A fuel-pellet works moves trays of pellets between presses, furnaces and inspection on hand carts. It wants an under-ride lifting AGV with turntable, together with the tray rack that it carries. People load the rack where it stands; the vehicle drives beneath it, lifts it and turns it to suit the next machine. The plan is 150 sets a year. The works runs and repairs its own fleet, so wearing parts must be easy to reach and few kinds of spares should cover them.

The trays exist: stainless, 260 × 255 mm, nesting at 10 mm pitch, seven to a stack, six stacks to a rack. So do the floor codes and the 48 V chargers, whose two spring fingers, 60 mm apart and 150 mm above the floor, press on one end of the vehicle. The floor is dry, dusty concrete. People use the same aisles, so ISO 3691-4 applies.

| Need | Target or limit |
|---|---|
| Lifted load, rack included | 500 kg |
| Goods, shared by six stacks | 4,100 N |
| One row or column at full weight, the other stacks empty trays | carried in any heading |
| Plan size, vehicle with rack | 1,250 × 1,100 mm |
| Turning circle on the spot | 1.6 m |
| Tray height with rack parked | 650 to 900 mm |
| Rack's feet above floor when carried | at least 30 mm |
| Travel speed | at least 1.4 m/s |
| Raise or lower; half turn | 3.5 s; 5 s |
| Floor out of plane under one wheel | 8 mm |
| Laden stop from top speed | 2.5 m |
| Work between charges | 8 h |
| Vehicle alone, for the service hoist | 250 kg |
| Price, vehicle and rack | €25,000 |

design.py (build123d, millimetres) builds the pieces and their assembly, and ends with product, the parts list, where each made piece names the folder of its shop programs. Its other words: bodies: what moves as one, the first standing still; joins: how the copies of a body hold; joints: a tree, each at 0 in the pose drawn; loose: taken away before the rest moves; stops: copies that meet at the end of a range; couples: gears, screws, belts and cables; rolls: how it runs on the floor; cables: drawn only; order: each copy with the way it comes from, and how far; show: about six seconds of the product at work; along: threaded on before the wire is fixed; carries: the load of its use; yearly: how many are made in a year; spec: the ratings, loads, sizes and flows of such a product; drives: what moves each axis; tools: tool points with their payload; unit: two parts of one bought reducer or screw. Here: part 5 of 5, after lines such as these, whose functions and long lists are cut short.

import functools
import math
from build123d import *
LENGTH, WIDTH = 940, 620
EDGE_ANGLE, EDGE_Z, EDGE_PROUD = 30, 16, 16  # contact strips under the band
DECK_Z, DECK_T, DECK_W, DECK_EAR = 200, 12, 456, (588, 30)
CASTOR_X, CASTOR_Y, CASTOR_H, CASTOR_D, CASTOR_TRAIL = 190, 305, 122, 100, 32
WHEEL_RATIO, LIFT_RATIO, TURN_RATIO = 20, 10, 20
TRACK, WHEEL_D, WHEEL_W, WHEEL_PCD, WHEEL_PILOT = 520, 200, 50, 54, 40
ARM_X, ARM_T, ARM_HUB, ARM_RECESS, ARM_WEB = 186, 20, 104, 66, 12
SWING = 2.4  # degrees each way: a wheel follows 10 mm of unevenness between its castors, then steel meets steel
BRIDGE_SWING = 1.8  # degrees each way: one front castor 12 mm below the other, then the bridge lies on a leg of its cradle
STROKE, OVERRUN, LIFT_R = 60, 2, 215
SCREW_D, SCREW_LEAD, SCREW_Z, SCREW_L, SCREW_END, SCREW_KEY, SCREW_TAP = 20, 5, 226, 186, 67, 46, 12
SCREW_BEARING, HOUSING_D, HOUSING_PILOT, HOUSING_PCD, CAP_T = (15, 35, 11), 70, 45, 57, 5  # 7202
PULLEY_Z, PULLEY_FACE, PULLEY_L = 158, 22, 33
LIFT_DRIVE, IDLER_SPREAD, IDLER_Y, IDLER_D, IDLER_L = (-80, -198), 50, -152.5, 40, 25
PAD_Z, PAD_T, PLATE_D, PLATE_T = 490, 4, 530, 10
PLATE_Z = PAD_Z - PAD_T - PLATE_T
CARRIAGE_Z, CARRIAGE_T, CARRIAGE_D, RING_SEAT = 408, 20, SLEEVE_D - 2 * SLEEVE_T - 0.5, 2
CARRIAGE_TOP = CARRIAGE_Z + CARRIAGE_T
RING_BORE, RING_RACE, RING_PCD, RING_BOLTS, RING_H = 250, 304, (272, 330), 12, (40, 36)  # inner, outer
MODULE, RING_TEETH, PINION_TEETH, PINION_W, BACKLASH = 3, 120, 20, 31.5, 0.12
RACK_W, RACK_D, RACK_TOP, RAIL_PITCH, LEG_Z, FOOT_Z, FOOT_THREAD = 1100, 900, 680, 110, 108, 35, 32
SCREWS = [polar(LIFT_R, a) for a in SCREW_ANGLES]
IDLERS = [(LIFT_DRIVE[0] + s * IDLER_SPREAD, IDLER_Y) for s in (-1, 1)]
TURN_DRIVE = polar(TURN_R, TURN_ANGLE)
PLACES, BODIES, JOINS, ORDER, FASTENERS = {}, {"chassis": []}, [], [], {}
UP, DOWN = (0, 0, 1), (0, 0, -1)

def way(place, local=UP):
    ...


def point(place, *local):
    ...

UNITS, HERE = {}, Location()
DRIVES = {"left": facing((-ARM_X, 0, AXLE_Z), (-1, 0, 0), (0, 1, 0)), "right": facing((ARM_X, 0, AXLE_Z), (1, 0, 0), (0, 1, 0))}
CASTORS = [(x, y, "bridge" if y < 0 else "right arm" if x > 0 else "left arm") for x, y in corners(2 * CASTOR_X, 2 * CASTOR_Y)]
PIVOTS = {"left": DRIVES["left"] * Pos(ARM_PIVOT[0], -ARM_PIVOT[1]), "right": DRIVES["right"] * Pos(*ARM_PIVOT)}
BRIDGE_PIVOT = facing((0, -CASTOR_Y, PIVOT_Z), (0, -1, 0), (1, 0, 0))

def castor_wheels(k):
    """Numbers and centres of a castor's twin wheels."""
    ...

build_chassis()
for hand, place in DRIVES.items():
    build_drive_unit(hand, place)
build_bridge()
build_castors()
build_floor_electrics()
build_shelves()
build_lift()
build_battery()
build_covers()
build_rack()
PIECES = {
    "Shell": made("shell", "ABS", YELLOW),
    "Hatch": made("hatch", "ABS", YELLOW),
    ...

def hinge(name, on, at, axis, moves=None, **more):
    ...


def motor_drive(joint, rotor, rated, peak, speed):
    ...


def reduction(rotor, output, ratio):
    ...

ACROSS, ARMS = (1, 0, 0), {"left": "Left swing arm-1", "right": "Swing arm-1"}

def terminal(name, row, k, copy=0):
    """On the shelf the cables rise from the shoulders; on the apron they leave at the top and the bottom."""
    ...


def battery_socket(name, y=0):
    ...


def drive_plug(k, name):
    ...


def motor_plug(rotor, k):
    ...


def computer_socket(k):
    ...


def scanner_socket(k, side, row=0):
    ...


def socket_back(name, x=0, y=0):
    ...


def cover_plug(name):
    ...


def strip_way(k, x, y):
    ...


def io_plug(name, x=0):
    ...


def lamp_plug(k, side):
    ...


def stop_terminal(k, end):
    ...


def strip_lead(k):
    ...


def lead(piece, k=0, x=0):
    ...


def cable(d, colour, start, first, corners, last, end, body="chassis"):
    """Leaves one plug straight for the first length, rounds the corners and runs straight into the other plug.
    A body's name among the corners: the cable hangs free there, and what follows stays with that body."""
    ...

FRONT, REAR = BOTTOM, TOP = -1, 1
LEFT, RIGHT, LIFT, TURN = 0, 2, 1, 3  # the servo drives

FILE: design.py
# 48 V: battery 30 Ah, 100 A peak, fused inside > isolator > 63 A fuses > two contactors in series > distributor (5 x 25 A) > four servo drives (15 A, 35 A peak) and brake chopper.
# 24 V, 6 A: the converter, tapped behind the fuses, feeds computer, I/O board and safety relay through the fused terminal row.
# The charging contacts go to the battery's charging socket, which its protection circuit keeps dead until the vehicle has docked.
# Each motor: one cable with three phases, earth and the 24 V brake pair, and one encoder cable, both from its own servo drive.
# The bus cable carries CAN and the drives' logic supply from the computer through the four drives to the battery; it feeds no brake.
# Both stop buttons, both contact strips and both scanners act on the safety relay, each on two channels. Its stop line runs through the four drives.
# The line carries both channels of the stop demand, both of safe torque off, and the brakes' only 24 V.
# Every stop is a safe stop 1: with the contactors closed, the wheel motors brake on a fixed ramp of 0.7 m/s2, and lift and turntable within half a second.
# The battery takes the energy, 870 J when laden; the chopper takes it when the battery is full.
# The relay watches the ramp on the encoders. At standstill, at the latest after 2.5 s, it takes the torque and the brakes' 24 V off, so the brakes only hold.
# They slip (1 N m, 320 J each when laden) only if the supply or the ramp fails. At each start-up the drives push against them to prove their torque.
# Laden at 1.57 m/s, with 0.15 s of delay: the ramp stops the vehicle in 2.0 m, brakes alone that have lost a fifth in 2.3 m; the scanners' long field is 2.6 m.
# The relay alone chooses the fields, from the wheels' measured speed and direction; the computer has no wire to do so. Up to 0.5 m/s the field is 0.6 m long.
# The short field for docking and for the rack holds only up to 0.1 m/s: a contact strip then stops the vehicle in 11 mm of its 14 mm overtravel.
# While the turntable turns, the wheels must stand and the field is a ring outside the circle of the rack's feet.
# A scanner's stop does not latch: its field stays chosen, and when that has been clear for 2 s the buzzer sounds and the vehicle goes on by itself.
# Stop buttons, contact strips and a failed ramp latch: after the stop the relay also drops both contactors and reads their mirror contacts.
# Only the reset button ends that. It works with a person in the field, and the vehicle waits until the field is clear.
# The push buttons: battery on and off, reset, start, brake release. While the relay is open and the last is held, the two wheel brakes open and the vehicle can be pushed;
# with a flat battery their 24 V comes from the rescue socket behind the flap. The lift's brake stays closed.
# Cameras and scanners are fed and read by the computer; light bars, start button, buzzer, range, side, lift and home switches by the I/O board. Nothing has a fan.
# Hatch and shell each have their own harness, which ends in one keyed plug behind the hatch.
# The light bars are chained in pairs, so the last socket of each pair stays empty.
# A cable of several cores is drawn to one terminal; ties, and the plugs at the bought units' sockets, are left out
CABLES = [
    # 48 V, 10 mm2
    cable(6, "red", battery_socket("main", 6), 15, [(283, 261, 221), (283, -269, 221), (98, -359, 225)], 35, terminal("Isolator", TOP, 2)),
    cable(6, "black", battery_socket("main", -6), 17, [(275, 260, 221), (275, -265, 221), (57, -357, 228), (35, -372, 238)], 32, terminal("Isolator", TOP, 0)),
    cable(6, "red", terminal("Isolator", BOTTOM, 2), 21, [], 27, terminal("Fuse holder", BOTTOM, 2)),
    cable(6, "black", terminal("Isolator", BOTTOM, 0), 7, [(-75, -376, 87)], 15, terminal("Fuse holder", BOTTOM, 0)),
    cable(6, "red", terminal("Fuse holder", TOP, 2), 52, [], 84, terminal("Contactor", FRONT, 2)),
    cable(6, "black", terminal("Fuse holder", TOP, 0), 11, [(-112, -384, 316)], 64, terminal("Contactor", FRONT, 0)),
    cable(6, "red", terminal("Contactor", REAR, 2), 6, [(-63, -284, 334)], 47, terminal("Contactor", REAR, 2, 1)),
    cable(6, "black", terminal("Contactor", REAR, 0), 22, [], 26, terminal("Contactor", REAR, 0, 1)),
    cable(6, "red", terminal("Contactor", FRONT, 2, 1), 46, [], 13, terminal("Distributor", REAR, 2)),
    cable(6, "black", terminal("Contactor", FRONT, 0, 1), 25, [], 52, terminal("Distributor", REAR, 0)),
    # charging, 6 mm2
    cable(5, "red", lead("Cable lug", 0), 6, [(176, 410, 227)], 42, battery_socket("charge", 4)),
    cable(5, "black", lead("Cable lug", 1), 7, [(50, 413, 187), (174, 412, 209)], 41, battery_socket("charge", -4)),
    # 48 V to the drives and the brake chopper, 2 x 2.5 mm2
    cable(7, "black", terminal("Distributor", FRONT, 0), 17, [(57, -376, 323), (21, -364, 222), (-1, -370, 138)], 14, drive_plug(LEFT, "supply")),
    cable(7, "black", terminal("Distributor", FRONT, 1), 64, [(65, -371, 276), (35, -362, 242), (11, -376, 139)], 7, drive_plug(LIFT, "supply")),
    cable(7, "black", terminal("Distributor", FRONT, 2), 15, [(82, -364, 332), (30, -397, 145)], 31, drive_plug(RIGHT, "supply")),
    cable(7, "black", terminal("Distributor", FRONT, 3), 40, [(123, -368, 282), (159, -394, 150)], 104, drive_plug(TURN, "supply")),
    cable(6, "black", terminal("Distributor", FRONT, 4), 22, [(89, -380, 299), (97, -367, 138), (57, -308, 121), (73, -237, 102)], 17, lead("Brake chopper")),
    # motors with brakes, 4 x 1.5 + 2 x 0.5 mm2, and encoders
    cable(8, "orange", motor_plug("left rotor", 0), 8, ["chassis", (-40, 55, 146), (-40, -14, 146)], 10, drive_plug(LEFT, "motor"), "left arm"),
    cable(6, "green", motor_plug("left rotor", 1), 85, ["chassis", (-42, 45, 86), (-42, -27, 86)], 6, drive_plug(LEFT, "encoder"), "left arm"),
    cable(8, "orange", motor_plug("right rotor", 0), 8, ["chassis", (42, 55, 86), (42, -29, 86)], 10, drive_plug(RIGHT, "motor"), "right arm"),
    cable(6, "green", motor_plug("right rotor", 1), 60, ["chassis", (38, 50, 146), (38, -40, 146)], 32, drive_plug(RIGHT, "encoder"), "right arm"),
    cable(8, "orange", motor_plug("lift rotor", 0), 62, [(-60, -52, 232), (-60, -52, 185)], 22, drive_plug(LIFT, "motor")),
    cable(6, "green", motor_plug("lift rotor", 1), 23, [(-115, -32, 287), (-94, -52, 221), (-94, -52, 180), (-62, -59, 170)], 18, drive_plug(LIFT, "encoder")),
    cable(8, "orange", motor_plug("turn rotor", 0), 45, [(66, -155, 308), "chassis", (90, -52, 216), (90, -52, 187)], 23, drive_plug(TURN, "motor"), "carriage"),
    cable(6, "green", motor_plug("turn rotor", 1), 72, [(52, -142, 285), "chassis", (56, -52, 215), (56, -52, 172)], 20, drive_plug(TURN, "encoder"), "carriage"),
    # 48 V to the converter and 24 V from it, two cores each
    cable(5, "black", terminal("Fuse holder", TOP, 1), 30, [(-2, -341, 325)], 23, terminal("Converter", FRONT, 0)),
    cable(5, "black", terminal("Converter", REAR, 2), 15, [(169, -288, 328)], 5, terminal("Terminal row", REAR, 1)),
    cable(4, "black", terminal("Terminal row", FRONT, 2), 31, [(168, -365, 279), (154, -366, 208)], 26, computer_socket(7)),
    cable(4, "black", terminal("Terminal row", FRONT, 0), 23, [(94, -365, 281), (7, -355, 200)], 26, io_plug("supply")),
    cable(4, "black", terminal("Terminal row", REAR, 0), 22, [(98, -278, 338)], 34, terminal("Safety relay", REAR, 3)),
    # the safety relay's inputs, two channels each
    cable(3, "yellow", strip_lead(0), 20, [(-118, -395, 46), (-132, -361, 109), (-151, -361, 332)], 27, terminal("Safety relay", FRONT, 0)),
    cable(3, "yellow", strip_lead(1), 21, [(59, 416, 46), (14, 372, 50), (-25, 375, 59), (-175, 423, 174), (-194, 354, 198), (-268, 255, 220), (-268, -259, 220), (-195, -288, 320)],
          29, terminal("Safety relay", REAR, 0)),
    cable(4, "yellow", scanner_socket(0, -1), 29, [(-139, -365, 157), (-137, -365, 336)], 26, terminal("Safety relay", FRONT, 1)),
    cable(4, "yellow", scanner_socket(1, 1), 28, [(-173, 422, 166), (-185, 367, 201), (-261, 255, 220), (-261, -261, 220), (-197, -293, 318)], 38, terminal("Safety relay", REAR, 1)),
    cable(4, "yellow", socket_back("Shell", -3), 12, [(7, -326, 232), (22, -365, 224), (-18, -366, 258), (-139, -337, 379)], 8, terminal("Safety relay", FRONT, 2)),
    cable(5, "yellow", socket_back("Hatch", -3, 2), 67, [(25, -405, 244), (-66, -350, 336), (-90, -333, 343)], 27, terminal("Safety relay", FRONT, 3)),
    cable(4, "black", socket_back("Rescue"), 14, [(147, -376, 199), (61, -389, 277), (-68, -318, 361)], 23, terminal("Safety relay", REAR, 5)),
    cable(3, "grey", io_plug("relay"), 32, [(-147, -255, 237), (-136, -254, 331)], 28, terminal("Safety relay", REAR, 2)),
    # the sin/cos tracks of both wheel motors and the turn motor, handed on by their drives to the relay's speed monitor
    cable(4, "green", drive_plug(LEFT, "speed"), 14, [(-51, -312, 118), (-94, -352, 131), (-142, -369, 148), (-124, -379, 345)], 12, terminal("Safety relay", FRONT, 6)),
    cable(4, "green", drive_plug(RIGHT, "speed"), 27, [(-66, -339, 125), (-138, -382, 133), (-139, -369, 343)], 20, terminal("Safety relay", FRONT, 7)),
    cable(4, "green", drive_plug(TURN, "speed"), 11, [(-103, -365, 122), (-156, -379, 136), (-122, -383, 330)], 25, terminal("Safety relay", FRONT, 8)),
    # the relay's outputs: the choice of field for each scanner, each contactor's coil and mirror contact, and the stop line of eight cores
    cable(4, "yellow", terminal("Safety relay", REAR, 6), 17, [(-166, -360, 345), (-161, -367, 149)], 48, scanner_socket(0, -1, 1)),
    cable(4, "yellow", terminal("Safety relay", REAR, 7), 32, [(-193, -317, 347), (-262, -262, 245), (-262, 258, 245), (-193, 401, 181), (-173, 422, 160)], 31, scanner_socket(1, 1, 1)),
    cable(4, "yellow", terminal("Safety relay", FRONT, 4), 4, [(-139, -360, 379), (-101, -355, 349)], 17, terminal("Contactor", FRONT, 1)),
    cable(4, "yellow", terminal("Safety relay", REAR, 4), 23, [(-115, -253, 341)], 15, terminal("Contactor", REAR, 1, 1)),

    cable(6, "yellow", terminal("Safety relay", FRONT, 5), 42, [(-136, -394, 351), (-125, -377, 142), (-89, -358, 135), (-53, -256, 129), (-83, -224, 131), (-86, -112, 137)],
          42, drive_plug(LEFT, "stop in")),
    cable(6, "yellow", drive_plug(LEFT, "stop out"), 22, [], 22, drive_plug(LIFT, "stop in")),
    cable(6, "yellow", drive_plug(LIFT, "stop out"), 22, [], 22, drive_plug(RIGHT, "stop in")),
    cable(6, "yellow", drive_plug(RIGHT, "stop out"), 22, [], 22, drive_plug(TURN, "stop in")),
    # CAN
    cable(5, "violet", computer_socket(0), 43, [(68, -359, 102), (36, -296, 112)], 14, drive_plug(TURN, "can in")),
    cable(5, "violet", drive_plug(TURN, "can out"), 20, [], 20, drive_plug(RIGHT, "can in")),
    cable(5, "violet", drive_plug(RIGHT, "can out"), 20, [], 20, drive_plug(LIFT, "can in")),
    cable(5, "violet", drive_plug(LIFT, "can out"), 20, [], 20, drive_plug(LEFT, "can in")),
    cable(5, "violet", drive_plug(LEFT, "can out"), 10, [(-61, -312, 141), (-136, -370, 134), (-196, -344, 184), (-283, -258, 220), (-283, 259, 220)], 13, battery_socket("can")),
    cable(4, "violet", computer_socket(4), 64, [(63, -382, 224), (15, -351, 196)], 23, io_plug("can")),
    # cameras, scanners and aerial; both cameras' cables stay above the deck, away from the belt
    cable(5, "blue", lead("Code camera", 0), 22, [(28, -47, 217), (56, -369, 223)], 71, computer_socket(1)),
    cable(5, "blue", lead("Code camera", 1), 8, ["chassis", (113, 0, 216), (133, 0, 216), (226, 0, 229), (257, 0, 229), (266, -17, 229), (266, -261, 229), (255, -285, 228), (155, -400, 171)],
          63, computer_socket(6), "carriage"),
    cable(4, "blue", scanner_socket(0, 1), 32, [], 55, computer_socket(2)),
    cable(4, "blue", scanner_socket(1, -1), 57, [(210, 379, 172), (268, 255, 220), (268, -255, 220), (225, -324, 205)], 71, computer_socket(3)),
    cable(3, "black", lead("Aerial"), 14, [(28, -362, 187)], 82, computer_socket(5)),
    # from the covers' sockets to battery switch and I/O board
    cable(3, "grey", socket_back("Hatch", 0, -4), 20, [(-80, -332, 197), (-276, -262, 219), (-276, 255, 219)], 10, battery_socket("switch")),
    cable(3, "grey", socket_back("Hatch", 4, 2), 30, [], 22, io_plug("buttons")),
    cable(4, "grey", socket_back("Shell", 3), 18, [(-20, -329, 184)], 26, io_plug("lamps")),
    # sensors and buzzer
    cable(3, "grey", lead("Range sensor", 0), 38, [(-55, -372, 133), (-43, -349, 169)], 38, io_plug("rangers", 3.75)),
    cable(3, "grey", lead("Range sensor", 1), 28, [(21, 458, 120), (-60, 457, 121), (-170, 433, 172), (-185, 362, 207), (-255, 254, 219), (-255, -258, 219)], 50, io_plug("rangers", -3.75)),
    cable(3, "grey", lead("Side sensor", 0), 11, [(-262, -238, 170), (-262, -272, 170), (-170, -265, 188)], 20, io_plug("sonars", -3.75)),
    cable(3, "grey", lead("Side sensor", 1), 11, [(262, 238, 170), (262, 275, 170), (260, 259, 219), (260, -261, 219), (122, -260, 197), (-105, -264, 177)], 24, io_plug("sonars", 3.75)),
    cable(3, "grey", lead("Inductive switch", 0), 28, [(-76, 107, 252), (-226, 160, 233), (-256, 160, 233), (-272, 157, 233), (-272, -265, 233), (-264, -260, 215)],
          20, io_plug("limits", -3.75)),
    cable(3, "grey", lead("Inductive switch", 1), 24, [(-112, 122, 253), (-222, 160, 238), (-253, 160, 238), (-278, 158, 238), (-278, -270, 238), (-124, -263, 188)],
          19, io_plug("limits", 3.75)),
    cable(3, "grey", lead("Inductive switch", 2), 8, ["chassis", (22, 140, 216), (-165, 140, 216), (-226, 160, 228), (-253, 160, 228), (-266, 156, 228), (-266, -277, 228), (-144, -260, 207)],
          19, io_plug("home"), "carriage"),
    cable(1.6, "red", lead("Buzzer", 0, -2), 36, [(132, -389, 235)], 21, io_plug("buzzer", -1.25)),
    cable(1.6, "black", lead("Buzzer", 0, 2), 31, [(143, -401, 211), (24, -344, 203)], 6, io_plug("buzzer", 1.25)),
    # in the hatch: a 12-core lead with a service loop, the four buttons and the stop button
    cable(6, "black", cover_plug("Hatch"), 56, [(43, -419, 114), (75, -400, 204)], 18, strip_way(1, 0, 15)),
    cable(1.6, "white", strip_way(1, 3.5, -15), 5, [], 13, lead("Push button", 0, -4.75)),
    cable(1.6, "black", strip_way(1, -3.5, -15), 7, [], 12, lead("Push button", 0, 4.75)),
    cable(1.6, "white", strip_way(1, 3.5, -9), 7, [], 16, lead("Push button", 1, -4.75)),
    cable(1.6, "black", strip_way(1, -3.5, -9), 6, [(80, -411, 204)], 14, lead("Push button", 1, 4.75)),
    cable(1.6, "white", strip_way(1, 3.5, -3), 6, [(51, -428, 205)], 9, lead("Push button", 2, -4.75)),
    cable(1.6, "black", strip_way(1, -3.5, -3), 6, [(59, -428, 199)], 9, lead("Push button", 2, 4.75)),
    cable(1.6, "white", strip_way(1, 3.5, 3), 6, [(72, -411, 202)], 8, lead("Push button", 3, -4.75)),
    cable(1.6, "black", strip_way(1, -3.5, 3), 6, [(59, -425, 219)], 9, lead("Push button", 3, 4.75)),
    cable(4, "yellow", strip_way(1, 3.5, 9), 13, [(38, -419, 203), (183, -412, 191)], 43, stop_terminal(1, -1)),
    cable(4, "yellow", strip_way(1, -3.5, 9), 15, [(181, -414, 228)], 39, stop_terminal(1, 1)),
    # in the shell: an 8-core lead, the rear stop button and the light bars
    cable(6, "black", cover_plug("Shell"), 20, [(-50, -449, 268), (-258, -386, 316)], 22, strip_way(0, -3.5, 3)),
    cable(4, "yellow", strip_way(0, 3.5, -9), 21, [(-298, -144, 330), (-298, 265, 330), (-295, 379, 211)], 33, stop_terminal(0, -1)),
    cable(4, "yellow", strip_way(0, 3.5, -3), 21, [(-298, -144, 335), (-298, 266, 335), (-289, 329, 269)], 16, stop_terminal(0, 1)),
    cable(4, "grey", strip_way(0, 3.5, 9), 22, [(-298, -156, 340), (-298, 315, 340)], 17, lamp_plug(3, 1)),
    cable(4, "grey", lamp_plug(3, -1), 22, [(0, 419, 301)], 22, lamp_plug(2, 1)),
    cable(4, "grey", strip_way(0, -3.5, -9), 16, [(-255, -369, 315)], 21, lamp_plug(0, -1)),
    cable(4, "grey", lamp_plug(0, 1), 25, [(-75, -445, 278), (75, -448, 279)], 26, lamp_plug(1, -1)),
]

product = {
    "name": "Under-ride lifting AGV with turntable and tray rack",
    "yearly": 150,
    "pieces": PIECES,
    "bodies": BODIES,
    "joins": JOINS,
    "joints": [
        *[hinge(f"{side} swing", "chassis", point(at, 0, 0, 0), ACROSS, f"{side} arm", range=[-SWING, SWING], holds_by="load") for side, at in PIVOTS.items()],
        hinge("bridge swing", "chassis", point(BRIDGE_PIVOT, 0, 0, 0), way(BRIDGE_PIVOT), "bridge", range=[-BRIDGE_SWING, BRIDGE_SWING], holds_by="load"),
        *[hinge(f"{side} wheel", f"{side} arm", point(at, 0, 0, TRACK / 2 - ARM_X), ACROSS) for side, at in DRIVES.items()],
        *[hinge(f"castor swivel {k}", body, (x, y, CASTOR_H - 12), UP, f"castor fork {k}") for k, (x, y, body) in enumerate(CASTORS, 1)],
        *[hinge(f"castor wheel {n}", f"castor fork {k}", at, ACROSS) for k in (1, 2, 3, 4) for n, at in castor_wheels(k)],
        {"name": "lift", "type": "slide", "on": "chassis", "moves": "carriage", "at": (0, 0, CARRIAGE_Z), "axis": UP, "range": [-STROKE - OVERRUN, OVERRUN]},
        *[hinge(f"ball screw {k}", "chassis", (*p, SCREW_Z - SCREW_BEARING[2]), UP) for k, p in enumerate(SCREWS, 1)],
        hinge("lift pulley", "chassis", (*LIFT_DRIVE, DECK_Z), UP),
        *[hinge(f"idler {k}", "chassis", (*p, PULLEY_Z + IDLER_L / 2), UP) for k, p in enumerate(IDLERS, 1)],
        hinge("turntable", "carriage", (0, 0, PLATE_Z - RING_H[1] / 2), UP),
        hinge("pinion", "carriage", (*TURN_DRIVE, CARRIAGE_TOP), UP),
        *[hinge(rotor, unit["on"], point(unit["motor"], 0, 0, 0), way(unit["motor"])) for rotor, unit in UNITS.items()],
        {"name": "rack", "type": "slide", "on": "turntable", "moves": "rack", "at": (0, 0, PAD_Z), "axis": UP, "range": [0, STROKE + OVERRUN - FOOT_Z], "loose": True},
    ],
    "stops": [
        *[{"joint": f"{side} swing", "at": SWING, "between": [arm, "Base plate-1"]} for side, arm in ARMS.items()],
        *[{"joint": f"{side} swing", "at": -SWING, "between": [arm, f"Rocker stop-{k}"]} for k, (side, arm) in enumerate(ARMS.items(), 1)],
        *[{"joint": "bridge swing", "at": s * BRIDGE_SWING, "between": ["Castor bridge-1", "Bridge cradle-1"]} for s in (1, -1)],
        {"joint": "lift", "at": -STROKE - OVERRUN, "between": ["Guide housing-1", "Post foot-1"]},
        {"joint": "lift", "at": OVERRUN, "between": ["Guide housing-1", "Post cap-6"]},
    ],
    "couples": [
        *[reduction(f"{side} rotor", f"{side} wheel", WHEEL_RATIO) for side in DRIVES],
        *[{"follows": f"ball screw {k}", "drive": "lift", "ratio": -360 / SCREW_LEAD, "between": [f"Ball screw-{k}", f"Ball nut-{k}"], "unit": True} for k in (1, 2, 3)],
        {"follows": "lift pulley", "drive": "ball screw 1", "between": ["Drive pulley-1", "Screw pulley-1"], "belt": "Belt-1"},
        *[{"follows": f"idler {k}", "drive": f"ball screw {k + 1}", "between": [f"Idler roller-{k}", f"Screw pulley-{k + 1}"], "belt": "Belt-1", "crossed": True} for k in (1, 2)],
        reduction("lift rotor", "lift pulley", LIFT_RATIO),
        {"follows": "pinion", "drive": "turntable", "ratio": -RING_TEETH / PINION_TEETH, "between": ["Pinion-1", "Slewing ring gear-1"]},
        reduction("turn rotor", "pinion", TURN_RATIO),
    ],
    # 1.27 N m rated and 3.8 N m peak at the motor, less the gearing's losses; the servo drives hold the lift to what its belt bears, and the turntable's peak to what its gearbox bears
    "drives": [
        *[motor_drive(f"{side} wheel", f"{side} rotor", 23, 68, 900) for side in DRIVES],
        motor_drive("lift", "lift rotor", 9000, 13000, 25),
        motor_drive("turntable", "turn rotor", 130, 260, 45),
    ],
    "tools": [{"on": "Grip pad-1", "at": (0, 0, PAD_Z), "payload_kg": 500}],
    "rolls": {"along": (0, -1, 0), "wheels": [["left wheel", "Wheel tread-1"], ["right wheel", "Wheel tread-2"], *[[f"castor wheel {k}", f"Castor wheel-{k}"] for k in range(1, 9)]]},
    "cables": CABLES,
    "order": ORDER,
    "carries": [{"on": [f"Stand-{k}" for k in range(1, 7)], "newtons": 4100}],
    "show": [
        {"light": True, "seconds": 0.3},
        {"move": {"roll": 500}, "seconds": 1.4},
        {"move": {"turntable": 180}, "seconds": 2},
        {"move": {"lift": -FOOT_Z}, "seconds": 0.7},
        {"move": {"lift": -STROKE, "rack": STROKE - FOOT_Z}, "seconds": 0.6},
        {"move": {"lift": -FOOT_Z, "rack": 0}, "seconds": 0.6},
        {"move": {"lift": 0}, "seconds": 0.7},
    ],
    "spec": {"grams": 255000, "volts": 48, "run_hours": 8, "size": [RACK_W + 10, LENGTH + 2 * EDGE_PROUD, None]},
}
